We build guide and patrol robots to order for museums and exhibition halls, each one for a single customer. We need an egg-shaped robot on wheels that leads visitors by day and patrols at night.

1. Ten a year. Parts and labour should stay under 20,000 euros each, and tools for the whole product under 25,000 euros.
2. It should look like a friendly figure, and people must see from any side which way it faces. The body takes each customer's colours.
3. At most 1.15 m high and 90 kg. It passes an 850 mm doorway and turns on the spot in a 1.2 m aisle.
4. Dry indoor floors, with 5 degree ramps and 12.7 mm sills as the buildings have them. Top speed is 1 m/s.
5. It stops from top speed within 0.7 m, also down a ramp and on floors with friction of only 0.4. It holds on a ramp without power.
6. It stops for people, walls and steps down before it reaches them, and on touch all round if it does reach them. An emergency stop is in reach from every side. After a touch or an emergency stop, only a deliberate reset lets it drive.
7. Three hours' running at 130 W, on 24 V.
8. Visitors read and touch a screen and hear speech; the guard sees all round it. It knows how far it has travelled even after a driven wheel slips.
9. It survives 300 N pressed down on its top, 100 N sideways at its highest point, 150 N on the emergency stop, and a foot's 300 N on its lowest edge at the back.
10. Batteries, motors and wheels are changed with hand tools, without parting the main body. A dead robot can be pushed away.
11. We have a general workshop for metal, wood and plastics, with welding, casting, moulding, printing, painting and electronics at hand or nearby, and the usual trade suppliers.

**Design reasoning**

**What the floor and the visitors ask**

My mass budget is 70 kg, but I size drives and brakes for 78 kg, which is what the pieces add up to. On a 5 degree ramp that pulls with 78 × 9.81 × sin 5° = 67 N. The hardest load on balance is 100 N at the top of a body about 1 m high: roughly 102 N m that tries to tip it. The hardest on traction is the sill, for which I estimate 225 N.

**Weight kept low**

Two 12 V, 33 Ah gel batteries lie in line along the middle, 54 mm above a 6 mm steel base plate. They hold 24 × 33 = 792 Wh, and three hours at 130 W take 390 Wh. Lithium blocks would save about 14 kg, but they cost more, and here weight is useful. I estimate the righting moment at 107 N m in its weakest direction. Losing 18% of the mass would bring it to about 88 N m, below the 102 N m push. The structure above them is light: aluminium decks of 3 mm on 20 mm slotted posts, and plastic shells.

**Two driven wheels that must stay on the floor**

Two wheels on the centre line, 480 mm apart, let the robot turn on the spot. Four 75 mm casters keep it level. With rigid drive wheels this layout fails at the foot of a ramp: with the front casters 162 mm up the slope and the rear ones 206 mm behind the axle, the drive wheels hang 162 × tan 5° × 206/368 = 8 mm clear. So each wheel slides on its own suspension, 10 mm down and 14 mm up.

Two springs give 79 N each. With the weight of wheel and slider, the tyre bears on the floor with about 205 N. At friction 0.4 the pair holds 2 × 205 × 0.4 = 164 N, more than the brakes' 143 N, so on an even floor the robot brakes without skidding.

A geared motor in line with its wheel would be about 200 mm long with a brake. Only 148 mm lie between the tread and the battery drawer, and the suspension needs part of that. A bought 168 mm hub motor has no gearbox and sits inside the wheel. It gives 7.6 N m rated and 12 N m peak. The ramp takes 67 × 0.084 / 2 = 2.8 N m a wheel, the sill 225 × 0.084 / 2 = 9.5 N m. At 114 rpm it runs at 1 m/s.

The wheel stands 56 mm outboard of its guide rods. Each 12 mm rod therefore has two ball bushes at 55 mm pitch, which take that overhang and the motor's torque as a couple. I estimate 283 N on the worst bush, against a static rating of 598 N. Slider and frame are milled aluminium, because rods, bushes and axle must line up.

A slipping drive wheel miscounts, so two unpowered 100 mm wheels turn 500-pulse encoders: 0.63 mm of travel a pulse. They are lightly sprung and can rise 18 mm, more than the 16 mm under the skirt, so an encoder's shaft never carries the robot.

**Stopping before contact, and on contact**

Spring-applied brakes of 6 N m in each motor give 12 / 0.084 = 143 N. From 1 m/s, with 0.1 s to respond, the robot stops in 0.37 m on the level and 0.61 m down a ramp.

A safety laser scanner looks out at 121 mm height with a 0.8 m field at full speed. Eleven ultrasonic rangers watch all round from belt and backpack. Two floor beams look for steps ahead, and four drop sensors look down beside the drive wheels and behind the rear casters.

For touch, a yellow safety edge covers front and sides under the belt. Lower rim, hoop and skirt form one floating bumper on eight rubber mounts, which trips at 3 mm and gives 10. An edge round the front alone would leave 240 of 360 degrees to sonar, so it runs on along both sides to the backpack and leaves 104. Running it on round the back would cost more and need a break at the backpack's joint, so I left it out and relied on sonar there. That falls short: the edge must run all round, and face and shells above it need switches of their own, still to be worked out. Backing is limited to a creep of 0.08 m/s, and to 3 N m a wheel: 71 N in all.

The stop button stands on the crown, 865 mm up. Reset is a sprung key. The main key has a "push" position that releases the brakes.

**An egg in pieces that ten a year can pay for**

An injection tool for a shell almost 700 mm across would alone exceed the tool budget. Glass-fibre lay-up has cheap tools but takes many hours a shell. Vacuum-formed ABS needs open tools and little labour. I draw it into hollow tools so that the outside is true, and accept that the 3 mm mean wall thins to about 1.5 mm in the deepest places. The hatch is cut from a second forming out of the dome's tool, so it lies flush.

The barrel is two halves that meet at the front and run on under the backpack, which hides their rear edges. Straps, lugs, ears, hands and face box are printed in PA12: no tools, and their backs fit the curved shells. Bonded tabs and 5 mm holes for M4 screws take up the scatter of the formed shells. All outer shells are painted, so colour costs no new tool.

Face box, ears and hands show which way it looks. The 10.4 inch touch screen leans back 30 degrees for standing readers. A camera under the mast looks up at a convex mirror and sees all round.

**Leads that move, and leads that must let go**

Cables rise through grommets in the decks. Motor, brake and encoder leads hang in loose bights, so the suspension doesn't pull them. Each backpack lead has 300 mm to spare, enough to draw the backpack off, unplug its sonar chain and stand it beside the drawer's way.

**Building and servicing**

1. Suspensions, caster bridges and measuring wheels go on the base plate; motors and casters follow from below.
2. Foot ring, nose lug, battery bed, posts and wired decks follow, then the top ring.
3. The bumper is hung from below, and the barrel halves close from the sides.
4. The battery drawer slides in from the back, then backpack, dome and hatch go on.

The batteries go in only once the barrel is closed, so the wiring inside it is done dead; the brakes' small pack on the lower deck wakes only at its first charge. For service, the drawer comes out once the backpack is off. A motor drops out through a slot in the base after its four-screw axle cap. Casters unscrew from below.

**Check against the brief**

1. Price and tool cost: not costed; parts and labour must be priced against 20,000 euros, and tools against 25,000, before release. Vacuum forming, printed trim, lead batteries and bought hub motors serve them.
2. Figure, facing and colours: met by face, ears, hands, backpack and painted shells.
3. Height 1,025 of 1,150 mm: met. Width 0.72 m: it fits the doorway, but with about 65 mm on each side, the sonars bar turning on the spot there and the scanner's field must stay narrow; to be tested. Turning sweeps a 776 mm circle, or 804 with a 20 mm edge round the backpack, so the aisle is met, at creep speed because the walls are within 0.3 m. Mass about 78 kg, over my budget but under 90: to be weighed.
4. Speed 1 m/s: met. Ramp: met going ahead, with 2.8 of 7.6 N m a wheel; backing up one takes 67 of the 71 N allowed, before any rolling drag, and drag of 1% of the weight adds 8 N: missed. The limit must rise to 4 N m a wheel, 95 N in all, once an edge guards the back. The skirt overhangs the front casters' contact by 150 mm, which takes 13 mm of its 16 mm clearance. Sill: to be tested. It needs friction of about 225 / 410 = 0.55, so from rest a slippery floor will defeat it; the drive program must take sills at a run of 0.3 m/s, the most that the sonars allow near a doorway's jambs. Whether they leave it that speed or force the creep, and whether it is enough at friction 0.4, is to be tested; if not, casters and drive wheels must be larger. Backing over a sill is missed: 225 N is more than even those 95 N, so at sills the limit must rise above 9.5 N m a wheel, again only with the edge at the back.
5. Stopping in about 0.61 of 0.7 m down an even ramp: met by calculation. At a ramp's foot the wheels droop 8 mm and press with only about 135 N each. At friction 0.4 they hold 2 × 135 × 0.4 = 108 N of the brakes' 143 N, so they skid there: the stopping distance across the foot has to be worked out, and if it exceeds 0.7 m, the wheels need softer springs with more preload. Holding takes 5.6 of 12 N m: met.
6. Stopping before contact: to be tested. A ramp seen from its top falls by up to 710 × tan 5° = 62 mm, so beams that only switch could react to no less than about 100 mm. These measure, and tell a step's sudden fall from a ramp's slow one: a sudden fall stops the robot from 50 mm. To be tested, also on sills: one under the front casters tilts the beams up, and the floor 710 mm ahead seems to fall by 12.7 × (368 + 710) / 368 = 37 mm. Steps of less than 50 mm are missed: how to tell them from such a sill has still to be worked out. Touch all round: missed at the back above the bumper, and at front and sides above the safety edge. Emergency stop: met, as the button is at most about 0.5 m in from the body's edge. Reset by key: met.
7. Three hours: to be tested; it uses half the nominal charge.
8. Screen and travel: met. Speech through the narrow slits behind the backpack's slots, and the sharpness of the polished mirror's picture: to be tested. In a dark hall the camera needs lamps all round, which aren't in the model yet.
9. Top and stop button: to be tested, as the dome may be thin there. Sideways push: the mast tube sees only 100 × 94 / 10,100 = 0.9 N/mm², but the dome that carries it may be thin, the body leans visibly and the margin against tipping is small; to be tested. It should be about 1.5 times the push, 153 N m, which is missed: the casters must stand further apart on a larger base, with wheel droop and ramp clearance worked out anew. The model below has none of the changes I name here yet, and mustn't be released without them all. Foot at the back: about 115 N on each of the two nearest rubber mounts; to be tested.
10. Changing the drawer's batteries and the casters: met. The brakes' pack: to be tested, as it is screwed to the lower deck behind the rear panel and has to be reached from the back, perhaps with that panel off. Motors: to be tested, as their leads unplug at the driver and the brakes' relay, deep inside on the lower deck, and have to be reached from the back. Pushing: met. A flat battery can't hold the brakes open, and with the charger doing that, the robot would go only as far as the charger's cable. So a separate 24 V, 1 Ah pack, charged while the robot runs, feeds the brakes at "push"; at 0.8 A it lasts 1 / 0.8 = 1.25 hours.
11. Workshop: met; the pieces are cut, turned, milled, bent, welded, formed, printed or bought from the trade.

design.py (build123d, millimetres) builds the pieces and their assembly, and ends with product, the parts list, where each made piece names the folder of its shop programs. Its other words: bodies: what moves as one, the first standing still; joins: how the copies of a body hold; joints: a tree, each at 0 in the pose drawn; stops: copies that meet at the end of a range; rolls: how it runs on the floor; springs: their two ends; cables: drawn only; order: each copy with the way it comes from, and how far; show: about six seconds of the product at work; along: threaded on before the wire is fixed; yearly: how many are made in a year; spec: the ratings, loads, sizes and flows of such a product; drives: what moves each axis. Part 1 of 4:

FILE: design.py
"""Egg-shaped guide robot on two hub-motor wheels. It faces -x, with its backpack on +x and its left side on -y."""

import functools
import math

from build123d import *


WALL = 3  # the mean; what is bonded or slotted inside takes up how the sheet thins
BOND = 0.15  # glue line, and play under trim
SHELL_HOLE = 5  # for M4; it takes up the scatter of frame and shell
BARREL_R, WAIST_Z, BARREL_BOTTOM, BARREL_TOP = 341, 330, 83, 599
BARREL_UPPER_ARC, BARREL_LOWER_ARC = 900, 2000
SEAM_GAP, SHELL_LAP = 1, 3  # the halves meet at the front and run on under the backpack
SEAM_STRAP_W, SEAM_STRAP_Z, SEAM_SCREWS = 48, (200, 560), ((177.7, 215), (177.7, 400), (177.7, 530))  # joins the halves; angle, z
NOSE_LUG_HALF, NOSE_LUG_TOP, NOSE_FOOT_ANGLE, NOSE_SCREWS = 24, 105, 160, ((165, 95), (174, 95))  # holds them to the foot ring
DOME_BOTTOM, DOME_TOP = 619, 922
DOME_FLANK_ARC, DOME_FLANK_CENTRE, DOME_CROWN_ARC = 530, (-222, 485), 195
DOME_SCREW_ANGLES = (36, 144, -144, -36)  # all angles count from the middle of the back
DOME_SCREW_Z = 628
HATCH_BOTTOM, HATCH_TOP, HATCH_HALF, HATCH_CORNER_R, HATCH_SEAM = 640, 820, 242, 36, 1.5
HATCH_SCREW_Z, HATCH_SCREW_ANGLE, HATCH_WASHER = 685, 53, (16, 4.3, 1.2)
STRAP_W, STRAP_T, STRAP_Z, REST_W, REST_LAP = 22, 6, (621, 778), 60, 18  # behind the hatch
SILL_TOP, SILL_ENDS, LUG_PLAY = 664, (14, 66), 1  # the straps' feet
TAB_W, TAB_H, TAB_FOOT_H, UPPER_TAB_R, LOWER_TAB_R = 40, 30, 8, 279, 296
UPPER_TAB_ANGLES, LOWER_TAB_ANGLES = (75, 160, -75, -160), (74, -74)
LUG_W, LUG_FOOT_H, LUG_TOP, LUG_RADII, LUG_SCREW_R, LUG_SHIFT = 22, 6, 640, (252, 268, 286), 260, 3
BOSS_D = 14  # round a brass insert
STOP_ANGLE, STOP_Z = 112, 865  # the stop button, on the crown beside the face, in reach from all sides

# ---- Rims, belt and sonars
UPPER_RIM_D, UPPER_RIM_R, UPPER_RIM_Z = 20, 298, 610
LOWER_RIM_D, LOWER_RIM_R, LOWER_RIM_Z = 25, 325, 69
RIM_WALL = 2
RIM_SWEEP = 359.9  # hoops are welded or bonded shut at the front; the joint is drawn as a gap
KNOB_D, KNOB_L, KNOB_NOSE_R = 26, 20, 11
KNOB_SPIGOT, KNOB_SPIGOT_BEVEL = (10, 23), 1.5
BELT_T, BELT_H, BELT_EDGE_R, BELT_ENDS = 8, 90, 3, (51, 179.9)
RAIL_D, RAIL_H, RAIL_Z, RAIL_ENDS, RAIL_LEAD_ANGLE = 16, 20, 276, (52, 179.9), 123  # the yellow safety edge; its run round front and side
SONAR_PITCH, SONAR_HEAD = 37, 13.9  # transmitter above receiver
BELT_SONAR_ANGLES = [73 + 33 * k for k in range(4)]  # the right side; the left mirrors it
PACK_SONAR_ANGLES = (-36, 0, 36)
SONAR_Z = (WAIST_Z - SONAR_PITCH / 2, WAIST_Z + SONAR_PITCH / 2)
BEZEL_D, BEZEL_H, BEZEL_BORE, BEZEL_BEVEL = 30, 4, 16, 2.5
BEZEL_THREAD, BEZEL_PITCH, BEZEL_L, BEZEL_HOLE, BEZEL_RELIEF = 20, 1, 23, 20.5, (18.4, 3)
BEZEL_NUT, PANEL_NUT, PLATE_NUT = (24, 5.5, 30, 1.5), (26, 5.5, 32, 1.5), (5.5, 4, 8, 0.8)  # flats, height, and the flange that spreads the load on a shell
SONAR_SLEEVE = (16.2, 13.7, 25)  # silicone; it grips a head and gives 0.5, twice what a bezel can stray in its hole
SONAR_PLATE, SONAR_PLATE_SCREWS = (58, 96, 2), (46, 82)

# ---- Backpack
PACK_R, PACK_ARC, PACK_BAND = 382, 620, (265, 375)
PACK_FOOT, PACK_KNEE, PACK_SHOULDER_Z, PACK_NECK = (333, BARREL_BOTTOM), (341, 140), 572, (308, BARREL_TOP)
PACK_HALF, PACK_HALF_AT, PACK_EDGE_R, PACK_CREASE_R = 262, 220, 13, 20
PACK_DRAFT = 3
PACK_SCREWS = ((238, 254), (210, 548))  # x, z on each flank
WINDOW_HALF, WINDOW_Z, WINDOW_H, WINDOW_CORNER_R, WINDOW_LAP = 212, 503, 60, 5.5, 9
SLOT_HALF, SLOT_Z, SLOT_H = 160, (411, 440), 14
GRILLE_T, GRILLE_LAP, SLIT_W, SLIT_PITCH, SLIT_COUNT = 3, 8, 3, 16, 19
ARCH_R, ARCH_CROWN, ARCH_TILT, ARCH_HALF, ARCH_T = 210, (378, 192), 45, 188, 12
PANEL_FITTINGS = {"Reset button": (232, 480), "Main switch": (247, 405), "Charge socket": (250, 335)}  # x, z on the right flank
PANEL_HOLE, PANEL_BODY_L = 22.5, 36  # standard 22 mm panel hole
SWITCH_PLATE_W, SWITCH_PLATE_T = 34, 2
PACK_SPARE, BIGHT_X, BIGHT_W, BIGHT_Y, BIGHT_PITCH = 300, 260, 30, 162, 4  # each of the backpack's leads has this much to spare, in a bight
BRACKET_T, BRACKET_W, BRACKET_LEG, BRACKET_FOOT, BRACKET_HOLE = 2, 18, 33, 32, 21

# ---- Face, ears and hands
FACE_W, FACE_H, FACE_TILT, FACE_CENTRE, FACE_EDGE_R = 270, 246, 30, (-245, 766), 7
FACE_SCREWS = ((153, 672), (142, 800))  # angle, z
DISPLAY, DISPLAY_VIEW, DISPLAY_SCREWS, FACE_CABLE_HOLE = (236, 177, 9), (212, 160), (200, 191), 20  # 10.4 inch panel
EAR_D, EAR_TOP_D, EAR_H, EAR_Z, EAR_DISH_D, EAR_NUB_D = 114, 96, 14, 722, 76, 28
CUFF_ENDS, CUFF_RIDGE_D, CUFF_RIDGE_PITCH, CUFF_H = ((115, 582), (94, 398)), 23, 19, 15  # angle, z
HAND_OUTLINE, HAND_H = ((115, 572), (124, 505), (128, 454), (128, 412), (123, 389), (116, 384), (107, 389), (95, 402)), 7

# ---- Mast: an all-round camera
MAST_BASE_D, MAST_BASE_H, MAST_D, MAST_TOP, MAST_CAP_H = 108, 9, 70, 1025, 12
MAST_WALL, MAST_SEAT, MAST_BORE, MAST_SCREW_R, MAST_PLAY = 3, 3, 25, 44, 0.2
MIRROR_D, MIRROR_H, MIRROR_RIM, NEEDLE_D, NEEDLE_L, NEEDLE_SEAT, NEEDLE_HOLE = 58, 24, 5, 3, 40, 7, 3.1
CAMERA_D, CAMERA_L, HOLDER_FLANGE, HOLDER_TUBE = 30, 70, (98, 6), (44, 36)

# ---- Base and frame
BASE_R, BASE_Z, BASE_T = 285, 32, 6  # steel, which keeps the centre of mass 220 high
BASE_TOP = BASE_Z + BASE_T
POST_W, POST_L, POST_BORE, POST_THREAD_L = 20, 240, 4.2, 16  # 20 x 20 slotted section
LOWER_POSTS, MIDDLE_POSTS, UPPER_POSTS = (170, 260), (280, 250), (360, 360)
DECK_R, DECK_T, DECK_APRON_HALF, DECK_EAR_HALF = 285, 3, 200, 252
DECK_NOSE_HALF, DECK_NOSE_GAP = 52, 2  # the lower deck reaches out behind the safety edge, and takes a bump into the frame
LOWER_DECK_Z = BASE_TOP + POST_L
UPPER_DECK_Z = LOWER_DECK_Z + DECK_T + POST_L
LOWER_DECK_TOP, UPPER_DECK_TOP = LOWER_DECK_Z + DECK_T, UPPER_DECK_Z + DECK_T
SHORT_POST_L = BARREL_TOP - UPPER_DECK_TOP
RING_T, TOP_RING_INNER_R, FOOT_RING_INNER_R, FOOT_RING_R = 4, 240, 282, 306
FOOT_RING_Z = BARREL_BOTTOM - RING_T
PILLAR_D, PILLAR_WALL, PILLAR_R, PILLAR_ANGLES = 12, 3, 274, [side * angle for side in (1, -1) for angle in (9, 67.5, 112.5, 171)]
GROMMET_HOLE, GROMMET_WAYS = 32, ((-7, -4), (7, -4), (0, 8))
LOWER_GROMMETS, UPPER_GROMMETS = ((0, 142), (0, -142), (-215, 135), (-215, -135), (45, 98), (-95, 205), (-95, -205)), ((0, 142), (0, -142), (-70, 160))

# ---- Guards. A laser scanner and the sonars stop the robot short of people and walls, and six floor beams short of a step.
# The yellow safety edge feels what they miss. Lower rim, hoop and skirt are one floating bumper, which meets all that lies under the scanner's plane
SKIRT_R, SKIRT_T, SKIRT_Z = 312, 3, (16, 53)  # clears the foot of a 5 degree ramp
HOOP_H, HOOP_T, HOOP_GIVE, HOOP_TAB_W = 35, 3, 10, 24  # it trips at 3 under about 70 N, and gives until a tab meets a pillar, clear of the casters
HOOP_R = SKIRT_R - SKIRT_T
MOUNT_D, MOUNT_H, MOUNT_R = 15, 22, 297
HOOP_TAB_Z = FOOT_RING_Z - MOUNT_H
HOOP_TOP = HOOP_TAB_Z - HOOP_T
STRIP_T, STRIP_H, STRIP_Z, STRIP_LEAD_ANGLE, LEAD_HOLE = 2, 25, BASE_Z + BASE_T / 2, 165, 6  # the switch lines the hoop
STRIP_R = HOOP_R - HOOP_T - STRIP_T
PAD_ANGLES, PAD_SWEEP, PAD_GRIP, PAD_WALL, PAD_GAP = (0, 61, 119, 180, -119, -61), 5, 10, 2, 1  # from any side, the hoop presses the switch on one of these
SCANNER_X, SCANNER, SCANNER_HEAD, SCANNER_SCREWS, SCAN_DROP = -282, (80, 80, 50), (70, 45), (60, 60), 67
SCANNER_SPACER = (7, 90, 8)  # flats, length and thread; four hang the scanner under the lower deck
SCAN_Z, SCAN_SLOT_HALF, SCAN_SLOT_H = LOWER_DECK_Z - SCANNER_SPACER[1] - SCAN_DROP, 125, 28  # 121 above the floor, 150 degrees of view
FLOOR_SENSOR_XY, FLOOR_SENSOR, FLOOR_SENSOR_DROP, FLOOR_SENSOR_SCREWS = (-258, 100), (32, 12, 20), 30, 32
FLOOR_SENSOR_TILT, FLOOR_SENSOR_SPLAY, FLOOR_EYE_HOLE = 21, 18, 22  # the beams meet the floor 710 ahead of the front casters and 37 outside the tyres
DROP_SENSOR, DROP_SENSOR_R, DROP_EYE_HOLE = (16, 20, 26), 294, 10  # they look straight down through the foot ring
DROP_SENSOR_ANGLES = (-84, -30, 84, 30)  # outside each drive wheel, and behind each rear caster

# ---- Drive wheels and their suspension
TRACK, WHEEL_D, TREAD_W, WHEEL_WELL = 480, 168, 45, (174, 207)
AXLE_WAY = (50, 142)  # width and inner end of the slot through which a motor drops out, once its cap is off
AXLE_Z, AXLE_D, AXLE_FLAT, AXLE_END = WHEEL_D / 2, 16, 6.5, 82.5  # 6.5 inch hub motor
LEAD_ELBOW, LEAD_WAYS = (14, 12, 14), ((-2.5, 6), (3.5, 3))  # the leads leave the axle upward; x and diameter of the motor's and the brake's
CLIP, CLIP_Z, CLIP_SCREW_X = (26, 18, 10), 45, 12  # holds them on the slider, 21 from the measuring wheel
LEAD_BOW = 45  # both bow out between clip and grommet, and stay slack at full droop
RISE, DROOP = 14, 10  # a 12.7 sill; the foot of a 5 degree ramp takes 8
FRAME_Y, FRAME_L, FRAME_W, BAR_T, CHEEK_H = 184, 140, 40, 15, 171
FOOT_BRIDGE_W = 12
CHEEK_SCREWS, FRAME_SCREWS, DOWEL_D, DOWEL_L = (FRAME_L - BAR_T, 20), (98, 20), 5, 16
ROD_D, ROD_X, ROD_SEAT, ROD_PLAY, ROD_END_PLAY, ROD_WAY = 12, 36, 10, 0.03, 1, 13
BUSH_D, BUSH_L, BUSH_PITCH, BUSH_PLAY, BUSH_END_PLAY, BUSH_FLOOR = 21, 30, 55, 0.04, 1, 3  # LM12UU linear ball bushes; two on each rod stand apart, and take the wheel's moments as a couple
BUSH_SPACER = (20, 16, BUSH_PITCH - BUSH_L)
SEAT_PLUG, SEAT_FLANGE, SEAT_SPIGOT = 3, (24, 3), (17, 5)
SLIDER_L, SLIDER_H, SLIDER_Z = 104, BUSH_FLOOR + BUSH_PITCH + BUSH_L + BUSH_END_PLAY + SEAT_PLUG, AXLE_Z - 6
CAP_L, CAP_T, CAP_SCREWS = 46, 10, (30, 22)
FOOT_TOP = BASE_TOP + BAR_T
HEAD_Z = FOOT_TOP + CHEEK_H
SPRING_Z = SLIDER_Z + SLIDER_H + SEAT_FLANGE[1]
# 79 N a spring: each wheel bears on the floor with 205 N (120 at full droop), and 325 N stay on the casters. The tyres then hold the brakes' 143 N at
# friction 0.4, and at 0.6 give 245 N, where a 12.7 sill asks 225. A pair of casters lifts at 40 to 60 N m, where brakes and drives ask 35 at most;
# 100 N on the mast leans the body 1.6 degrees sideways or 3.6 lengthwise, with the skirt clear of the floor, and it rights itself
WHEEL_SPRING = {"wire": 2.2, "outer": 22, "active_coils": 7, "free_length": 69, "fitted_length": HEAD_Z - SPRING_Z}
DROP_BUFFER_D, DROP_BUFFER_BORE, DROP_BUFFER_H = 22, 11.6, SLIDER_Z - DROOP - FOOT_TOP
BUMP_BUFFER_D, BUMP_BUFFER_H = 25, HEAD_Z - RISE - SLIDER_Z - SLIDER_H
LEAD_IN = 0.5

# ---- Measuring wheels
ODO_RING = (80, 10)  # an O-ring is the tyre, as stretched, 7 proud of the wheel; 0.63 mm of travel a pulse
ODO_RISE = SKIRT_Z[0] + 2  # more than anything that passes under the skirt, so the encoder never carries the robot
ODO_Z = ODO_RING[0] / 2 + ODO_RING[1]
ODO_WHEEL, ODO_HUB, ODO_HUB_GAP = (86, 12), (18, 7), 1
ENCODER_Y, ENCODER, ENCODER_PILOT, ENCODER_SHAFT, ENCODER_SCREW_R = 102, (38, 35), (20, 5), (6, 20), 15  # 38 mm servo flange
CARRIER_L, CARRIER_T, CARRIER_H, CARRIER_BOSS_R, CARRIER_WEB = 86, 16, 40, 23, 5
CARRIER_Z, CARRIER_Y = BASE_TOP + DROOP, ENCODER_Y + CARRIER_WEB - CARRIER_T / 2
GUIDE_X, GUIDE_D, GUIDE_PLAY, GUIDE_STOP, GUIDE_HEAD = 34, 8, 0.1, (11, 20), (18, 8)
GUIDE_L = CARRIER_H + DROOP + ODO_RISE
CARRIER_FORK_L = 14  # the carrier has a bore for one pin and a fork for the other, so that the acetal is free to grow
ODO_SPRING = {"wire": 0.9, "outer": 14, "active_coils": 12, "free_length": 60, "fitted_length": ODO_RISE + GUIDE_STOP[1]}  # 4.6 N each; the shaft gets 20 N at most

# ---- Casters
CASTER_SPAN, CASTER_D, CASTER_W, CASTER_TRAIL, CASTER_H, CASTER_WELL_R = (368, 284), 75, 24, 22, 100, 64
CASTER_PLATE, CASTER_SCREWS = (64, 3), 50
BRIDGE_T, BRIDGE_W, BRIDGE_SPAN, BRIDGE_L, BRIDGE_PAD_D, BRIDGE_SCREWS = 3, 50, 132, 186, 94, (28, 166)

# ---- Batteries and electronics
BATTERY, TERMINAL, TERMINAL_H = (195, 130, 155), (72, 45), 8  # 12 V 33 Ah block with M6 terminals; makers' cases are up to 2 larger
BATTERY_GAP, BATTERY_SPACER, BATTERY_PAD, BATTERY_PAD_Y = 4, (6, 132, 154), (25, 24, 20), 50  # foam, squeezed between the blocks and at their ends
LUG_T, LUG_L, LINK_FUSE, LINK_BOW, BOOT = 1.8, 24, (70, 18, 16), 13, (22, 15.7, 14)
# The tray is a drawer: it slides on a bed, and out at the back over the foot ring, with both batteries and their clamp
BED_T, BED_TOP, BED_W, BED_FOOT_W, BED_ENDS, BED_FOOT_L, BED_SLOT, BED_SCREWS = 3, 90, 92, 130, (-255, 218), 380, 12, (300, 114)
TRAY_T, TRAY_H, TRAY_PLAY, TRAY_GRIP_H, TRAY_GRIP = 2, 25, 2, 66, (90, 24)
TRAY_EAR_H, TRAY_SCREW_Y, TRAY_SHIFT = 40, 92, 3  # the grip wall's ears are screwed from the back to two brackets on the rear casters' bridges
TRAY_BRACKET_T, TRAY_BRACKET_W, TRAY_BRACKET_LEG, TRAY_BRACKET_RISE = 3, 24, 36, 24
BATTERY_Z = BED_TOP + TRAY_T
TIE_X, TIE_L, CLAMP_T, CLAMP_W, CLAMP_H, CLAMP_L = 210, 175, 3, 36, 18, 444
PLUG_XY, PLUG, PLUG_NOSE, PLUG_SCREWS, PLUG_POLES = (165, 105), (48, 36, 16), (12, 28, 10), ((15, 12), (15, -12)), 12  # under the lower deck, mouth to the back
# Flanged units: case, flange length, screw pattern, place, and sockets on the top
UNITS = {
    "Motor driver": ((134, 97, 31), 156, (145, 70), Pos(-40, 0, LOWER_DECK_TOP) * Rot(0, 0, 90), {"plus": (-20, 36), "minus": (20, 36), "left": (-50, -30), "right": (50, -30), "bus": (-14, -30), "logic": (14, -30), "stop": (0, 10)}),
    "Fuse block": ((56, 40, 34), 80, (68, 0), Pos(195, 172, LOWER_DECK_TOP), {"battery": (-18, -10), "drive": (-18, 10), "logic": (18, 10), "charge": (18, -10)}),
    "Converter 19V": ((74, 60, 30), 100, (88, 0), Pos(0, -225, LOWER_DECK_TOP), {"in": (22, 0), "out": (-22, 0)}),
    "Converter 12V": ((74, 60, 30), 100, (88, 0), Pos(0, 225, LOWER_DECK_TOP), {"in": (22, 0), "out": (-22, 12), "out 2": (-6, -14), "out 3": (22, -18)}),
    "Battery guard": ((52, 40, 26), 76, (64, 0), Pos(95, 180, LOWER_DECK_TOP), {"in": (16, 8), "out": (-16, -8), "minus": (-16, 8)}),
    "Charge diode": ((40, 30, 22), 62, (51, 0), Pos(215, 20, LOWER_DECK_TOP) * Rot(0, 0, 90), {"anode": (-10, 0), "cathode": (10, 0)}),
    "Amplifier": ((56, 40, 22), 80, (68, 0), Pos(195, -172, LOWER_DECK_TOP), {"power": (-18, 10), "in": (-18, -10), "out": (0, 10)}),
    "Sonar monitor": ((52, 40, 26), 76, (64, 0), Pos(95, -180, LOWER_DECK_TOP), {"left": (0, -10), "right": (0, 10), "pack": (16, -10), "board": (16, 10), "relay": (-16, 0)}),
    "Release relay": ((46, 34, 30), 68, (57, 0), Pos(44, -100, LOWER_DECK_TOP), {"left": (-14, -8), "right": (-14, 8), "relay": (0, 0), "key": (14, 8), "minus": (14, -8), "pack": (0, 11)}),
    "Release pack": ((112, 52, 30), 132, (122, 0), Pos(213, -81, LOWER_DECK_TOP) * Rot(0, 0, 90), {"charge": (40, 0), "out": (-40, 0)}),
    **{f"{name} socket": ((38, 30, 14), 60, (49, 0), Pos(112, side * 225, LOWER_DECK_TOP), {"sonars": (9, 7 * side), "edge": (-9, 7 * side), "monitor": (9, -7 * side), "relay": (-9, -7 * side)})
       for name, side in (("Left", -1), ("Right", 1))},
    "Computer": ((180, 150, 55), 206, (193, 110), Pos(0, 0, UPPER_DECK_TOP), {"power": (-30, -60), "bus": (0, -60), "board": (30, -60), "audio": (60, 60), "radio": (-75, -30), "display": (-75, 10), "camera": (40, 0), "scanner": (-60, 60)}),
    "Radio": ((80, 60, 25), 104, (92, 0), Pos(-185, 0, UPPER_DECK_TOP) * Rot(0, 0, 90), {"power": (25, 0), "net": (-25, 0)}),
}
UNIT_FLANGE_T, SOCKET = 2, (12, 10, 8)
DIN_X, DIN_L, DIN_SCREW_SPAN, DIN_W, DIN_H = -195, 220, 204, 35, 7.5  # EN 60715 top-hat rail
# Units on the rail: width, y, and terminals on the top
RELAY_TERMINALS = (("right encoder", "right count", "right side drop", "right rear drop"), ("supply", "board", "coil", "right floor"),
                   ("driver", "right edge", "stop", "scanner"), ("charge", "reset", "left edge", "strip"),
                   ("brakes", "sonars", "left rear drop", "left floor"), ("left encoder", "left count", "left side drop"))
DIN_UNITS = {
    "Minus block": (30, 68.5, {"battery": (-28, 8), "drive": (28, -8), "logic": (-28, -8), "charge": (28, 8), "guard": (0, 8), "release": (0, -8)}),
    "Contactor": (45, 30, {"in": (-28, 0), "out": (28, 0), "coil": (0, -14)}),
    "Safety relay": (90, -38.5, {name: (30 - 20 * column, 35 - 14 * row) for row, names in enumerate(RELAY_TERMINALS) for column, name in enumerate(names)}),
}
DIN_DEPTH, DIN_TOP, END_BRACKET, END_BRACKET_Y = 80, 70, (56, 9, 36), (88.5, -88.5)
BOARD_T, STANDOFF_L = 1.6, 12
POWER_BOARD, POWER_BOARD_SCREWS, POWER_BOARD_AT = (150, 100), (140, 90), Pos(125, 0, LOWER_DECK_Z + STANDOFF_L) * Rot(0, 0, 90)
POWER_BOARD_PORTS = {"supply": (0, 42), "19V": (-18, 42), "12V": (22, 42), "safety": (-34, 42), "relay": (-52, 42), "fan": (50, 42), "lamp": (66, 22), "driver": (-66, 10),
                     "left encoder": (-52, -42), "right encoder": (52, -42), "sonars": (-26, -42), "computer": (0, -42), "pack": (26, -42)}
LAMP_BOARD, LAMP_BOARD_SCREWS, LAMP_PORT = (300, 30), ((-142, 0), (0, -8), (142, 0)), (122, -7)
REAR_X, REAR_T, REAR_W, REAR_FLANGE, REAR_SCREW_X, REAR_SCREW_SPAN = 287, 2, 310, 36, 263, 140
VENT_Z, SPEAKER_Y, FAN_Y = sum(SLOT_Z) / 2, -60, 60
SPEAKER, SPEAKER_SCREWS, FAN, FAN_SCREWS, VENT_HOLE = (80, 3, 30), 68, (80, 25), 71.5, 72

# ---- Holes for standard fasteners. Screws and plain nuts of the metal chassis go on with medium threadlocker. It cracks ABS and acrylic, so none is used
# on or near shells and mast: nuts there lock themselves, and screws have a nylon patch and go in dry
CLEAR = {3: 3.4, 4: 4.5, 5: 5.5, 6: 6.6}
PITCH = {3: 0.5, 4: 0.7, 5: 0.8, 6: 1}
CLINCH_HOLE = {3: 4.2, 4: 5.4, 5: 6.4, 6: 8.7}
INSERT_L = {4: 8, 5: 10}
COUNTERBORE_M6 = (11, 6.5)
COUNTERSINK_M4 = 9


# ======== Places on the egg, and the bodies that its shells are cut from

def sin(degrees):
    return math.sin(math.radians(degrees))


def cos(degrees):
    return math.cos(math.radians(degrees))


def polar(radius, angle):
    return (radius * cos(angle), radius * sin(angle))


def corners(length, width):
    """The points of a rectangular pattern about the origin; two of them if it has no width."""
    return [(sx * length / 2, sy * width / 2) for sx, sy in ((1, 1), (-1, 1), (-1, -1), (1, -1))[:4 if width else 2]]


def at(place, x=0, y=0, z=0):
    """A point of a place's own frame, in the frame that the place stands in."""
    return (place * Pos(x, y, z)).position


def on_arc(centre, radius, z):
    """Radius from the robot's axis, and slope of the normal, where an arc of a profile passes the height z."""
    slope = math.degrees(math.asin((z - centre[1]) / radius))
    return centre[0] + radius * cos(slope), slope


def barrel_at(z, out=0):
    arc = BARREL_UPPER_ARC if z > WAIST_Z else BARREL_LOWER_ARC
    return on_arc((BARREL_R - arc, WAIST_Z), arc + out, z)


def dome_at(z, out=0):
    return on_arc(DOME_FLANK_CENTRE, DOME_FLANK_ARC + out, z)


def pack_at(z, out=0):
    if z < PACK_BAND[0]:
        (r0, z0), (r1, z1) = (PACK_FOOT, PACK_KNEE) if z < PACK_KNEE[1] else (PACK_KNEE, (PACK_R, PACK_BAND[0]))
        slope = -math.degrees(math.atan2(r1 - r0, z1 - z0))
        return r0 + (r1 - r0) * (z - z0) / (z1 - z0) + out / cos(slope), slope
    return (PACK_R + out, 0) if z < PACK_BAND[1] else on_arc((PACK_R - PACK_ARC, PACK_BAND[1]), PACK_ARC + out, z)


def spot(surface, angle, z):
    """A place on a shell's outside: z points out of it, x runs round it, y up it."""
    radius, slope = surface(z)
    return Rot(0, 0, angle) * Pos(radius, 0, z) * Rot(0, -slope, 0) * Location(Plane.YZ)


def level_spot(radius, angle, z):
    """A place on an upright cylinder: z points out of it, y up."""
    return spot(lambda _: (radius, 0), angle, z)


def inside(place, head):
    """Where a screw head of that diameter bears on the hollow side of a shell, facing inward."""
    return place * Pos(0, 0, -WALL - head ** 2 / (8 * HATCH_HALF)) * Rot(180, 0, 0)


def flank_y(x):
    return PACK_HALF - (x - PACK_HALF_AT) * math.tan(math.radians(PACK_DRAFT))


def flank_spot(x, z, side):
    """A place on the backpack's right (1) or left (-1) flank: z points out of it, y up."""
    return Pos(x, side * flank_y(x), z) * Rot(0, 0, side * (90 - PACK_DRAFT)) * Location(Plane.YZ)


def flank_edge(lap=0):
    """Five points (x, z) on the two arcs along which the backpack's flank meets the barrel."""
    points = []
    for z in (BARREL_BOTTOM - 10, (BARREL_BOTTOM + WAIST_Z) / 2, WAIST_Z, (BARREL_TOP + WAIST_Z) / 2, BARREL_TOP + 10):
        x = PACK_HALF_AT
        for _ in range(4):
            x = math.sqrt(barrel_at(z, 1.5)[0] ** 2 - (flank_y(x) - WALL) ** 2)
        points.append((x + lap, z))
    return points


def beside_flank_edge(lap, far):
    """All that lies between the flank's edge and x = far."""
    a, b, c, d, e = flank_edge(lap)
    with BuildPart() as room:
        with BuildSketch(Plane.XZ):
            with BuildLine():
                ThreePointArc(a, b, c)
                ThreePointArc(c, d, e)
                Polyline(e, (far, e[1]), (far, a[1]), a)
            make_face()
        extrude(amount=PACK_R, both=True)
    return room.part


@functools.cache
def barrel_body(out=0, bottom=BARREL_BOTTOM, top=BARREL_TOP):
    """The solid barrel, grown by out."""
    low, lower, waist, upper, high = [(barrel_at(z, out)[0], z) for z in (bottom, (bottom + WAIST_Z) / 2, WAIST_Z, (top + WAIST_Z) / 2, top)]
    with BuildPart() as barrel:
        with BuildSketch(Plane.XZ):
            with BuildLine():
                ThreePointArc(low, lower, waist)
                ThreePointArc(waist, upper, high)
                Polyline(high, (0, top), (0, bottom), low)
            make_face()
        revolve(axis=Axis.Z)
    return barrel.part


@functools.cache
def dome_body(out=0, bottom=DOME_BOTTOM):
    """The solid dome, grown by out: a flank arc, a crown arc and a flat for the mast."""
    blend = math.degrees(math.acos(-DOME_FLANK_CENTRE[0] / (DOME_FLANK_ARC - DOME_CROWN_ARC)))
    crown_z = DOME_FLANK_CENTRE[1] + (DOME_FLANK_ARC - DOME_CROWN_ARC) * sin(blend)
    foot = (dome_at(bottom, out)[0], bottom)
    shoulder = ((DOME_CROWN_ARC + out) * cos(blend), crown_z + (DOME_CROWN_ARC + out) * sin(blend))
    flat = (on_arc((0, crown_z), DOME_CROWN_ARC + out, DOME_TOP + out)[0], DOME_TOP + out)
    with BuildPart() as dome:
        with BuildSketch(Plane.YZ.rotated((0, 0, 90))):
            with BuildLine():
                RadiusArc(foot, shoulder, -(DOME_FLANK_ARC + out))
                RadiusArc(shoulder, flat, -(DOME_CROWN_ARC + out))
                Polyline(flat, (0, flat[1]), (0, bottom), foot)
            make_face()
        revolve(axis=Axis.Z)
    return dome.part


def grown(corner, before, after, out):
    """A corner of a profile, moved so that the two faces that meet there, with these slopes, both move by out."""
    step = polar(out / cos((after - before) / 2), (before + after) / 2)
    return (corner[0] + step[0], corner[1] + step[1])


@functools.cache
def pack_body(out=0, past=0, back=100):
    """The solid backpack, grown by out, and run on by past at its top and bottom: a turned profile between two drafted flanks."""
    shoulder_r, shoulder_slope = pack_at(PACK_SHOULDER_Z)
    run, rise = PACK_NECK[0] - shoulder_r, PACK_NECK[1] - PACK_SHOULDER_Z
    foot_slope, chin_slope, top_slope = pack_at(PACK_FOOT[1])[1], pack_at(PACK_KNEE[1])[1], math.degrees(math.atan2(-run, rise))
    foot = (pack_at(BARREL_BOTTOM / 2, out)[0], BARREL_BOTTOM / 2)
    knee = grown(PACK_KNEE, foot_slope, chin_slope, out)
    chin = grown((PACK_R, PACK_BAND[0]), chin_slope, 0, out)
    band = (PACK_R + out, PACK_BAND[1])
    shoulder = grown((shoulder_r, PACK_SHOULDER_Z), shoulder_slope, top_slope, out)
    neck = (shoulder[0] + 1.6 * run, shoulder[1] + 1.6 * rise)
    with BuildPart() as pack:
        with BuildSketch(Plane.YZ.rotated((0, 0, 180))) as profile:
            with BuildLine():
                Polyline(shoulder, neck, (0, neck[1]), (0, foot[1]), foot, knee, chin, band)
                RadiusArc(band, shoulder, -(PACK_ARC + out))
            make_face()
            for corner, radius in ((knee, PACK_CREASE_R - out), (chin, PACK_CREASE_R + out), (shoulder, PACK_CREASE_R + out)):
                fillet(profile.vertices().sort_by_distance(corner)[0], radius)
        revolve(axis=Axis.Z, revolution_arc=180)
        with BuildSketch(Plane.XY.offset(BARREL_BOTTOM - past)):
            Polygon(*[(x, side * (flank_y(x) + out)) for x, side in ((back, -1), (PACK_R + 20, -1), (PACK_R + 20, 1), (back, 1))], align=None)
        extrude(amount=BARREL_TOP - BARREL_BOTTOM + 2 * past, mode=Mode.INTERSECT)
        flanks = [face for face in pack.faces().filter_by(GeomType.PLANE) if abs(face.normal_at().Y) > 0.9]
        fillet([edge for face in flanks for edge in face.edges() if edge.geom_type != GeomType.LINE], PACK_EDGE_R + out)
    return pack.part


@functools.cache
def pack_band(outer, inner, z, height, half):
    """A strip that follows the backpack's upper face, between two depths; square as seen from behind."""
    levels = (z - height / 2, z, z + height / 2)
    with BuildPart() as band:
        with BuildSketch(Plane.YZ.rotated((0, 0, 180))):
            with BuildLine():
                front, back = [ThreePointArc(*[(pack_at(level, out)[0], level) for level in levels]) for out in (outer, inner)]
                Line(front @ 0, back @ 0)
                Line(front @ 1, back @ 1)
            make_face()
        revolve(axis=Axis.Z, revolution_arc=180)
        Box(2 * PACK_R, 2 * half, 4 * BARREL_TOP, mode=Mode.INTERSECT)
    return band.part


def bore(place, diameter, depth=2 * WALL, above=WALL):
    """What a drill takes out when it enters at that place."""
    return Solid.make_cylinder(diameter / 2, depth + above, Plane(place * Pos(0, 0, -depth)))


def tapped(place, size, depth):
    """A blind tapped hole that enters at that place: the thread, and the tap drill three pitches deeper, with its point."""
    core, floor = (size - PITCH[size]) / 2, depth + 3 * PITCH[size]
    with BuildPart() as hole:
        with BuildSketch(Plane.XZ):
            Polygon((0, 1), (size / 2, 1), (size / 2, -depth), (core, -depth), (core, -floor), (0, -floor - core * cos(59) / sin(59)), align=None)
        revolve(axis=Axis.Z)
    return place * hole.part


def folded(points, thickness):
    """The section of a bent sheet along a middle line; bends have an inner radius of one thickness."""
    with BuildSketch() as section:
        with BuildLine():
            FilletPolyline(*points, radius=1.5 * thickness)
        trace(line_width=thickness)
    return section.sketch


def round_edges(part, diameter):
    return [edge for edge in part.edges().filter_by(GeomType.CIRCLE) if abs(2 * edge.radius - diameter) < 0.001]


ON_FLOOR, UNDER_TOP = (Align.CENTER, Align.CENTER, Align.MIN), (Align.CENTER, Align.CENTER, Align.MAX)
FLIP = Rot(180, 0, 0)


# ======== Dome

FACE_AT = Pos(FACE_CENTRE[0], 0, FACE_CENTRE[1]) * Rot(0, 0, 180) * Rot(0, -FACE_TILT, 0) * Location(Plane.YZ)
FACE_SPOTS = [spot(dome_at, side * angle, z) for angle, z in FACE_SCREWS for side in (1, -1)]
FACE_CABLE_SPOT = spot(dome_at, 180, DOME_FLANK_CENTRE[1] + DOME_FLANK_ARC * sin(FACE_TILT))
EAR_SPOTS = [spot(dome_at, angle, EAR_Z) for angle in (-90, 90)]
DOME_SPOTS = [spot(dome_at, angle, DOME_SCREW_Z) for angle in DOME_SCREW_ANGLES]
HATCH_SPOTS = [spot(dome_at, side * HATCH_SCREW_ANGLE, HATCH_SCREW_Z) for side in (-1, 1)]
STOP_AT = spot(dome_at, STOP_ANGLE, STOP_Z)
MAST_SCREWS = [polar(MAST_SCREW_R, angle) for angle in (60, 180, 300)]
DOME_HOLES = [*[(place, SHELL_HOLE) for place in DOME_SPOTS], *[(place, 4) for place in FACE_SPOTS], *[(place, CLEAR[5]) for place in EAR_SPOTS],
              *[(Pos(x, y, DOME_TOP), CLEAR[4]) for x, y in MAST_SCREWS], (Pos(0, 0, DOME_TOP), MAST_BORE), (FACE_CABLE_SPOT, FACE_CABLE_HOLE), (STOP_AT, PANEL_HOLE)]
HATCH_HOLES = [(place, SHELL_HOLE) for place in HATCH_SPOTS]


def hatch_outline(out=0):
    """The dome's hatch seen from behind: an arch with round corners on a level sill."""
    centre = (HATCH_HALF - HATCH_CORNER_R, HATCH_BOTTOM + HATCH_CORNER_R)
    rise = HATCH_TOP - HATCH_CORNER_R - centre[1]
    turn = math.degrees(math.acos(2 * rise * centre[0] / (centre[0] ** 2 + rise ** 2)))
    y, z = centre[0] + (HATCH_CORNER_R + out) * cos(turn), centre[1] + (HATCH_CORNER_R + out) * sin(turn)
    with BuildSketch() as outline:
        with BuildLine():
            ThreePointArc((y, z), (0, HATCH_TOP + out), (-y, z))
            for side in (1, -1):
                ThreePointArc((side * y, z), (side * (HATCH_HALF + out), centre[1]), (side * centre[0], HATCH_BOTTOM - out))
            Line((centre[0], HATCH_BOTTOM - out), (-centre[0], HATCH_BOTTOM - out))
        make_face()
    return outline.sketch


def make_dome():
    with BuildPart() as dome:
        add(dome_body())
        add(dome_body(-WALL, BARREL_TOP), mode=Mode.SUBTRACT)
        extrude(Plane.YZ * hatch_outline(HATCH_SEAM), amount=BARREL_R, dir=(1, 0, 0), mode=Mode.SUBTRACT)
        add([bore(*hole) for hole in DOME_HOLES], mode=Mode.SUBTRACT)
    return dome.part


def make_hatch():
    with BuildPart() as hatch:
        add(dome_body())
        add(dome_body(-WALL, BARREL_TOP), mode=Mode.SUBTRACT)
        extrude(Plane.YZ * hatch_outline(), amount=BARREL_R, dir=(1, 0, 0), mode=Mode.INTERSECT)
        add([bore(*hole) for hole in HATCH_HOLES], mode=Mode.SUBTRACT)
    return hatch.part


def make_left_hatch_strap():
    """Bonded across a corner of the opening; the hatch lies on it and is screwed to its boss.
    Its foot stiffens the narrow sill, which carries two of the dome's screws, and is bonded while it sits on a lug, so that it bears the dome."""
    seat, low = spot(dome_at, 0, HATCH_SCREW_Z) * Pos(0, 0, -WALL - BOND), STRAP_Z[0]
    with BuildPart() as strap:
        with BuildSketch(Plane.XY.offset(low)):
            Polygon((0, 0), *[polar(2 * BARREL_R, HATCH_SCREW_ANGLE - end) for end in SILL_ENDS], align=None)
        extrude(amount=SILL_TOP - low, dir=(0, 0, 1))
        with Locations((BARREL_R / 2, 0, low)):
            Box(BARREL_R, STRAP_W, STRAP_Z[1] - low, align=ON_FLOOR)
        with Locations(Rot(0, 0, HATCH_SCREW_ANGLE - DOME_SCREW_ANGLES[0]) * Pos(LUG_SCREW_R, 0, LUG_TOP)):
            Box(LUG_SCREW_R, LUG_W + 2 * LUG_PLAY, LUG_TOP - BARREL_TOP, align=UNDER_TOP, mode=Mode.SUBTRACT)
        add(dome_body(-WALL - BOND - STRAP_T, BARREL_TOP), mode=Mode.SUBTRACT)
        add(bore(seat, BOSS_D, INSERT_L[4] + 4))
        add(dome_body(-WALL - BOND, BARREL_TOP), mode=Mode.INTERSECT)
        add(bore(seat, 5, INSERT_L[4] + 2), mode=Mode.SUBTRACT)
    return strap.part


def make_right_hatch_strap():
    return mirror(make_left_hatch_strap(), Plane.XZ)


def make_hatch_rest():
    """Bonded behind the top of the opening; it backs the middle of the hatch."""
    with BuildPart() as rest:
        with Locations((BARREL_R / 2, 0, HATCH_TOP)):
            Box(BARREL_R, REST_W, 2 * REST_LAP)
        add(dome_body(-WALL - BOND - STRAP_T, BARREL_TOP), mode=Mode.SUBTRACT)
        add(dome_body(-WALL - BOND, BARREL_TOP), mode=Mode.INTERSECT)
    return rest.part


def make_dome_lug():
    """Stands on the top ring; its sloped face centres the dome, and its slot lets it be set to the wall as formed."""
    heel, back, toe = LUG_RADII
    floor = BARREL_TOP + RING_T
    with BuildPart() as lug:
        with BuildSketch(Plane.XZ) as side:
            Polygon((heel, floor), (toe, floor), (toe, LUG_TOP), (back, LUG_TOP), (back, floor + LUG_FOOT_H), (heel, floor + LUG_FOOT_H), align=None)
            fillet(side.vertices().sort_by_distance((back, floor + LUG_FOOT_H))[0], 2)
        extrude(amount=LUG_W / 2, both=True)
        add(dome_body(-WALL - BOND, BARREL_TOP), mode=Mode.INTERSECT)
        add(bore(spot(dome_at, 0, DOME_SCREW_Z) * Pos(0, 0, -WALL - BOND), 5, INSERT_L[4] + 2), mode=Mode.SUBTRACT)
        with BuildSketch(Plane.XY.offset(floor)), Locations((LUG_SCREW_R, 0)):
            SlotCenterToCenter(LUG_SHIFT, CLEAR[5])
        extrude(amount=LUG_FOOT_H, mode=Mode.SUBTRACT)
    return lug.part


def make_face_box():
    """The frame of the display, open toward the dome; z points out of the screen."""
    depth, boss_h = 100, DISPLAY[2] - 1
    with BuildPart() as case:
        Box(FACE_W, FACE_H, depth, align=UNDER_TOP)
        fillet(case.edges().filter_by(lambda edge: edge.center().Z > 1 - depth), FACE_EDGE_R)
    with BuildPart() as face:
        add(case.part)
        with BuildSketch(Plane.XY.offset(-WALL)):
            RectangleRounded(FACE_W - 2 * WALL, FACE_H - 2 * WALL, FACE_EDGE_R - WALL)
        extrude(amount=-depth, mode=Mode.SUBTRACT)
        add([bore(FACE_AT.inverse() * place, 11, 3, 18) for place in FACE_SPOTS])
        add(case.part, mode=Mode.INTERSECT)
        add(FACE_AT.inverse() * dome_body(BOND, BARREL_TOP), mode=Mode.SUBTRACT)
        add([bore(FACE_AT.inverse() * place, 2.8, 1, 12) for place in FACE_SPOTS], mode=Mode.SUBTRACT)
        with BuildSketch():
            RectangleRounded(*DISPLAY_VIEW, 4)
        extrude(amount=-WALL, mode=Mode.SUBTRACT)
        with Locations([(x, y, -WALL) for x, y in corners(*DISPLAY_SCREWS)]):
            Cylinder(4, boss_h, align=UNDER_TOP)
        add([bore(Pos(x, y, -WALL), 2.3, boss_h, 1.5) for x, y in corners(*DISPLAY_SCREWS)], mode=Mode.SUBTRACT)
    return face.part


def make_ear():
    """A dished cap with a raised centre, hollowed to fit the dome; z points out of the dome."""
    dish, skirt = EAR_H - 3, -10
    with BuildPart() as ear:
        with BuildSketch(Plane.XZ) as profile:
            with BuildLine():
                Polyline((0, skirt), (EAR_D / 2 + 2, skirt), (EAR_TOP_D / 2 + 2, EAR_H), (EAR_DISH_D / 2 + 2, EAR_H), (EAR_DISH_D / 2 - 3, dish), (EAR_NUB_D / 2, dish))
                TangentArc((0, EAR_H + 6), (EAR_NUB_D / 2, dish), tangent=(1, 0))
                Line((0, EAR_H + 6), (0, skirt))
            make_face()
            fillet(profile.vertices().sort_by_distance((EAR_TOP_D / 2, EAR_H))[0], 6)
        revolve(axis=Axis.Z)
        with BuildSketch(Plane.XY.offset(dish - WALL)):
            Circle(EAR_TOP_D / 2 - WALL)
            Circle(9, mode=Mode.SUBTRACT)
        extrude(amount=2 * skirt, mode=Mode.SUBTRACT)
        add(EAR_SPOTS[0].inverse() * dome_body(BOND), mode=Mode.SUBTRACT)
        add(bore(Pos(0, 0, BOND), 6, 1, INSERT_L[5] + 2), mode=Mode.SUBTRACT)
    return ear.part


# ======== Mast

MAST_TUBE_Z = DOME_TOP + MAST_BASE_H - MAST_SEAT
MAST_TUBE_L = MAST_TOP - MAST_CAP_H - MAST_TUBE_Z
MIRROR_Z = MAST_TOP - MAST_CAP_H - MAST_SEAT
MIRROR_ARC = ((MIRROR_D / 2) ** 2 + (MIRROR_H - MIRROR_RIM) ** 2) / (2 * (MIRROR_H - MIRROR_RIM))
MAST_BASE_BEVEL, MIRROR_THREAD_L, HOLDER_SCREW_Z, KNOB_THREAD_L = 3, 7, -24, 11


def make_mast_base():
    with BuildPart() as base:
        Cylinder(MAST_BASE_D / 2, MAST_BASE_H, align=ON_FLOOR)
        chamfer(base.edges().filter_by(GeomType.CIRCLE).sort_by(Axis.Z)[-1], MAST_BASE_BEVEL)
        with Locations((0, 0, MAST_BASE_H)):
            CounterBoreHole(MAST_BORE / 2, (MAST_D + MAST_PLAY) / 2, MAST_SEAT)
            with Locations(MAST_SCREWS):
                CounterSinkHole(CLEAR[4] / 2, COUNTERSINK_M4 / 2, counter_sink_angle=90)
    return base.part


def make_mast_tube():
    with BuildPart() as tube:
        Cylinder(MAST_D / 2, MAST_TUBE_L, align=ON_FLOOR)
        Hole(MAST_D / 2 - MAST_WALL)
    return tube.part


def make_mast_cap():
    with BuildPart() as cap:
        Cylinder(MAST_D / 2, MAST_CAP_H, align=ON_FLOOR)
        Cylinder((MAST_D - MAST_PLAY) / 2 - MAST_WALL, MAST_SEAT, align=UNDER_TOP)
        rims = cap.edges().filter_by(GeomType.CIRCLE).sort_by(Axis.Z)
        chamfer([rims[0], rims[-1]], 2 * LEAD_IN)
        with Locations((0, 0, MAST_CAP_H)):
            CounterSinkHole(CLEAR[4] / 2, COUNTERSINK_M4 / 2, counter_sink_angle=90)
    return cap.part


def make_mirror():
    """A convex mirror that hangs from z = 0."""
    with BuildPart() as mirror_:
        with BuildSketch(Plane.XZ):
            with BuildLine():
                Polyline((0, -MIRROR_H), (0, 0), (MIRROR_D / 2, 0), (MIRROR_D / 2, -MIRROR_RIM))
                RadiusArc((MIRROR_D / 2, -MIRROR_RIM), (0, -MIRROR_H), MIRROR_ARC)
            make_face()
        revolve(axis=Axis.Z)
        add([tapped(Pos(), 4, MIRROR_THREAD_L), bore(Pos(0, 0, -MIRROR_H), NEEDLE_HOLE, 1, NEEDLE_SEAT)], mode=Mode.SUBTRACT)
    return mirror_.part


def make_camera_holder():
    """Hangs under the dome's flat; the camera slides in it for focus and is held by a set screw."""
    with BuildPart() as holder:
        Cylinder(HOLDER_FLANGE[0] / 2, HOLDER_FLANGE[1], align=UNDER_TOP)
        Cylinder(HOLDER_TUBE[0] / 2, HOLDER_TUBE[1], align=UNDER_TOP)
        Hole(CAMERA_D / 2)
        chamfer(ShapeList(round_edges(holder, CAMERA_D)).sort_by(Axis.Z)[0], LEAD_IN)
        with Locations(MAST_SCREWS):
            Hole(2, HOLDER_FLANGE[1])
        add(bore(level_spot(HOLDER_TUBE[0] / 2, 0, HOLDER_SCREW_Z), 4, HOLDER_TUBE[0] / 2), mode=Mode.SUBTRACT)
    return holder.part


# ======== Barrel; side is -1 for the left and 1 for the right

RAIL_R = barrel_at(RAIL_Z)[0] + BOND + RAIL_H - RAIL_D / 2
RAIL_MIDDLE, RAIL_SWEEP = sum(RAIL_ENDS) / 2, RAIL_ENDS[1] - RAIL_ENDS[0]
BELT_MIDDLE, BELT_SWEEP = sum(BELT_ENDS) / 2, BELT_ENDS[1] - BELT_ENDS[0]
BELT_HOLES = [(level_spot(BARREL_R + BELT_T, angle, z - WAIST_Z), BEZEL_HOLE) for angle in BELT_SONAR_ANGLES for z in SONAR_Z]
RAIL_LEADS = [spot(barrel_at, side * RAIL_LEAD_ANGLE, RAIL_Z) for side in (-1, 1)]
SEAM_SPOTS = [spot(barrel_at, angle, z) for angle, z in SEAM_SCREWS]
FLOOR_SENSOR_AT = [Pos(FLOOR_SENSOR_XY[0], side * FLOOR_SENSOR_XY[1], LOWER_DECK_Z) * Rot(0, 0, -side * FLOOR_SENSOR_SPLAY) for side in (-1, 1)]
FLOOR_SENSOR_EYE = Pos(0, 0, -FLOOR_SENSOR_DROP) * Rot(0, -90 - FLOOR_SENSOR_TILT, 0)  # z runs along the beam


def cuff_frame():
    """The left cuff's place, x along its chord and z out of the barrel; then the chord's length and the barrel's rise over it."""
    top, bottom = [at(spot(barrel_at, -angle, z)) for angle, z in CUFF_ENDS]
    middle = (top + bottom) / 2
    over = spot(barrel_at, math.degrees(math.atan2(middle.Y, middle.X)), middle.Z)
    along, out = (top - bottom).normalized(), at(over, z=1) - at(over)
    out -= along * out.dot(along)
    return Location(Plane(middle, x_dir=along, z_dir=out)), (top - bottom).length, (at(over) - middle).dot(out)


def cuff_spots(side):
    """Where the two screws enter a cuff: under its rear ridge."""
    frame, length, _ = cuff_frame()
    points = [at(frame, way * length / 3, -CUFF_RIDGE_PITCH / 2) for way in (1, -1)]
    return [spot(barrel_at, -side * math.degrees(math.atan2(p.Y, p.X)), p.Z) for p in points]


def nose_spots(side):
    return [spot(barrel_at, side * angle, z) for angle, z in NOSE_SCREWS]


def floor_eye_spot(side):
    """Where a floor sensor's beam passes the barrel."""
    beam, reach = FLOOR_SENSOR_AT[side > 0] * FLOOR_SENSOR_EYE, 0
    for _ in range(4):
        point = at(beam, z=reach)
        reach += barrel_at(point.Z)[0] - math.hypot(point.X, point.Y)
    return spot(barrel_at, math.degrees(math.atan2(point.Y, point.X)), point.Z)


def barrel_holes(side):
    return [*[(level_spot(BARREL_R, side * angle, z), BEZEL_HOLE) for angle in BELT_SONAR_ANGLES for z in SONAR_Z],
            *[(place, 4) for place in cuff_spots(side)], (RAIL_LEADS[side > 0], LEAD_HOLE), (floor_eye_spot(side), FLOOR_EYE_HOLE),
            *[(place, SHELL_HOLE) for place in nose_spots(side) + (SEAM_SPOTS if side > 0 else [])]]


def scan_slot(out=0):
    """The slot through which the scanner looks, seen from the front."""
    with BuildSketch() as slot:
        with Locations((0, SCAN_Z)):
            SlotOverall(2 * (SCAN_SLOT_HALF + out), SCAN_SLOT_H + 2 * out)
    return slot.sketch

def barrel_shell(side):
    with BuildPart() as shell:
        add(barrel_body())
        add(barrel_body(-WALL, BARREL_BOTTOM - 5, BARREL_TOP + 5), mode=Mode.SUBTRACT)
        split(bisect_by=Plane((0, side * SEAM_GAP / 2, 0), z_dir=(0, side, 0)))
        add(beside_flank_edge(SHELL_LAP, PACK_R), mode=Mode.SUBTRACT)
        extrude(Plane.YZ * scan_slot(), amount=BARREL_R, dir=(-1, 0, 0), mode=Mode.SUBTRACT)
        add([bore(*hole) for hole in barrel_holes(side)], mode=Mode.SUBTRACT)
    return shell.part


def make_left_barrel():
    return barrel_shell(-1)


def make_right_barrel():
    return barrel_shell(1)


def barrel_room(depth=0):
    """The room inside the barrel, less the glue line and that depth."""
    return barrel_body(-WALL - BOND - depth, BARREL_BOTTOM - 5, BARREL_TOP + 5)


def make_seam_strap():
    """Bonded behind the left half's front edge; the right half lies on it and is screwed to its bosses."""
    low, high = SEAM_STRAP_Z
    seats = lifted(SEAM_SPOTS, -WALL - BOND)
    with BuildPart() as strap:
        with Locations((-BARREL_R, 0, low)):
            Box(BARREL_R, SEAM_STRAP_W, high - low, align=ON_FLOOR)
        add(barrel_room(STRAP_T), mode=Mode.SUBTRACT)
        add([bore(seat, BOSS_D, INSERT_L[4] + 4) for seat in seats])
        add(barrel_room(), mode=Mode.INTERSECT)
        add([bore(seat, 5, INSERT_L[4] + 2) for seat in seats], mode=Mode.SUBTRACT)
    return strap.part


def make_nose_lug():
    """Stands on the foot ring behind the seam, under the scanner's slot; both halves are screwed to it from outside."""
    seats = lifted(nose_spots(-1) + nose_spots(1), -WALL - BOND)
    feet = [Rot(0, 0, side * NOSE_FOOT_ANGLE) * Pos(LOWER_TAB_R, 0, BARREL_BOTTOM) for side in (1, -1)]
    with BuildPart() as lug:
        with BuildSketch(Plane.XY.offset(BARREL_BOTTOM)):
            Polygon((0, 0), *[polar(2 * BARREL_R, 180 + way * NOSE_LUG_HALF) for way in (-1, 1)], align=None)
        extrude(amount=NOSE_LUG_TOP - BARREL_BOTTOM, dir=(0, 0, 1))
        add(barrel_room(STRAP_T), mode=Mode.SUBTRACT)
        with Locations([foot * Pos(-8, 0) for foot in feet]):
            Box(2 * TAB_H, TAB_H, TAB_FOOT_H, align=(Align.MIN, Align.CENTER, Align.MIN))
        add([bore(seat, BOSS_D, INSERT_L[4] + 4) for seat in seats])
        add(barrel_room(), mode=Mode.INTERSECT)
        add([bore(seat, 5, INSERT_L[4] + 2) for seat in seats], mode=Mode.SUBTRACT)
        add([bore(foot, CLEAR[5], 1, TAB_FOOT_H + 1) for foot in feet], mode=Mode.SUBTRACT)
    return lug.part


def shell_tab(r, z, way):
    """A gusset, bonded inside the barrel, that runs up (1) or down (-1) from a flat face at z; this takes a brass insert at the radius r."""
    with BuildPart() as tab:
        with BuildSketch(Plane.XZ):
            Polygon((r - 8, z), (r - 8, z + way * 0.6 * TAB_H), (r + 12, z + way * TAB_H), (BARREL_R, z + way * TAB_H), (BARREL_R, z), align=None)
        extrude(amount=TAB_W / 2, both=True)
        add(barrel_room(), mode=Mode.INTERSECT)
        add(bore(Pos(r, 0, z) * (FLIP if way > 0 else Pos()), 6, INSERT_L[5] + 4), mode=Mode.SUBTRACT)
    return tab.part


def make_upper_tab():
    """It hangs under the top ring."""
    return shell_tab(UPPER_TAB_R, BARREL_TOP, -1)


def make_lower_tab():
    """It stands on the foot ring and is screwed from below, between base plate and bumper."""
    return shell_tab(LOWER_TAB_R, BARREL_BOTTOM, 1)


def make_left_cuff():
    """Two round ridges side by side, bent to the barrel."""
    frame, length, rise = cuff_frame()
    bend = length ** 2 / (8 * rise)
    sweep = math.degrees(length / bend)
    with BuildPart() as ridge:
        with BuildSketch(Plane.YZ.rotated((0, -sweep / 2, 0))):
            with Locations((0, bend + CUFF_H - CUFF_RIDGE_D)):
                SlotOverall(2 * CUFF_RIDGE_D, CUFF_RIDGE_D, rotation=90)
        revolve(axis=Axis.Y, revolution_arc=sweep)
        ends = ridge.faces().sort_by(Axis.X)
        fillet([*ends[0].edges(), *ends[-1].edges()], 7)
    with BuildPart() as cuff:
        for way in (1, -1):
            add(frame * Pos(way * LEAD_IN, way * CUFF_RIDGE_PITCH / 2, rise - bend) * ridge.part)
        add(barrel_body(BOND), mode=Mode.SUBTRACT)
        add([bore(place, 2.8, 1, 11) for place in cuff_spots(-1)], mode=Mode.SUBTRACT)
    return cuff.part


def make_right_cuff():
    return mirror(make_left_cuff(), Plane.XZ)


def make_left_hand():
    """A low mitten on the barrel, in front of the cuff."""
    plane = Plane(spot(barrel_at, -HAND_OUTLINE[5][0], HAND_OUTLINE[2][1]))
    points = [plane.to_local_coords(at(spot(barrel_at, -angle, z))) for angle, z in HAND_OUTLINE]
    with BuildPart() as hand:
        with BuildSketch(plane.offset(-50)):
            with BuildLine():
                edge = Spline(*[(p.X, p.Y) for p in points])
                Line(edge @ 1, edge @ 0)
            make_face()
        extrude(amount=80, dir=plane.z_dir)
        add(barrel_body(HAND_H), mode=Mode.INTERSECT)
        fillet(hand.faces().sort_by(Axis(plane.origin, plane.z_dir))[-1].edges().sort_by(SortBy.LENGTH)[-1], HAND_H - 2)
        add(barrel_body(BOND), mode=Mode.SUBTRACT)
        split(bisect_by=Plane(cuff_frame()[0] * Pos(0, (CUFF_RIDGE_PITCH + CUFF_RIDGE_D) / 2 + LEAD_IN) * Rot(-90, 0, 0)))
    return hand.part


def make_right_hand():
    return mirror(make_left_hand(), Plane.XZ)


def make_belt():
    with BuildPart() as belt:
        with BuildSketch(Plane.XZ.rotated((0, 0, BELT_ENDS[0]))):
            with Locations((BARREL_R + BELT_T / 2, 0)):
                RectangleRounded(BELT_T, BELT_H, BELT_EDGE_R)
        revolve(axis=Axis.Z, revolution_arc=BELT_SWEEP)
        add([bore(place, d, BELT_T + 2) for place, d in BELT_HOLES], mode=Mode.SUBTRACT)
    return belt.part


def make_bezel():
    """The threaded sleeve round one sonar head; its flange stands on z = 0."""
    with BuildPart() as bezel:
        Cylinder(BEZEL_D / 2, BEZEL_H, align=ON_FLOOR)
        Cylinder(BEZEL_RELIEF[0] / 2, BEZEL_RELIEF[1], align=UNDER_TOP)
        with Locations((0, 0, -BEZEL_RELIEF[1])):
            Cylinder(BEZEL_THREAD / 2, BEZEL_L - BEZEL_RELIEF[1], align=UNDER_TOP)
        chamfer(ShapeList(round_edges(bezel, BEZEL_D)).sort_by(Axis.Z)[-1], BEZEL_BEVEL)
        chamfer(ShapeList(round_edges(bezel, BEZEL_THREAD)).sort_by(Axis.Z)[0], LEAD_IN)
        Hole(BEZEL_BORE / 2)
        chamfer(round_edges(bezel, BEZEL_BORE), LEAD_IN)
    return bezel.part


def rim(radius, diameter):
    """A hoop of tube with its butt joint at the front."""
    with BuildPart() as hoop:
        with BuildSketch(Plane.XZ.rotated((0, 0, -RIM_SWEEP / 2))):
            with Locations((radius, 0)):
                Circle(diameter / 2)
                Circle(diameter / 2 - RIM_WALL, mode=Mode.SUBTRACT)
        revolve(axis=Axis.Z, revolution_arc=RIM_SWEEP)
    return hoop.part


KNOB_SEAT = level_spot(LOWER_RIM_R + LOWER_RIM_D / 2, 0, 0)
LOWER_RIM_HOLES = [(KNOB_SEAT, CLEAR[5], LOWER_RIM_D + 1), (KNOB_SEAT, KNOB_SPIGOT[0] + 0.2, LOWER_RIM_D / 4)]


def make_upper_rim():
    return rim(UPPER_RIM_R, UPPER_RIM_D)


def make_lower_rim():
    with BuildPart() as hoop:
        add(rim(LOWER_RIM_R, LOWER_RIM_D))
        add([bore(*hole) for hole in LOWER_RIM_HOLES], mode=Mode.SUBTRACT)
    return hoop.part
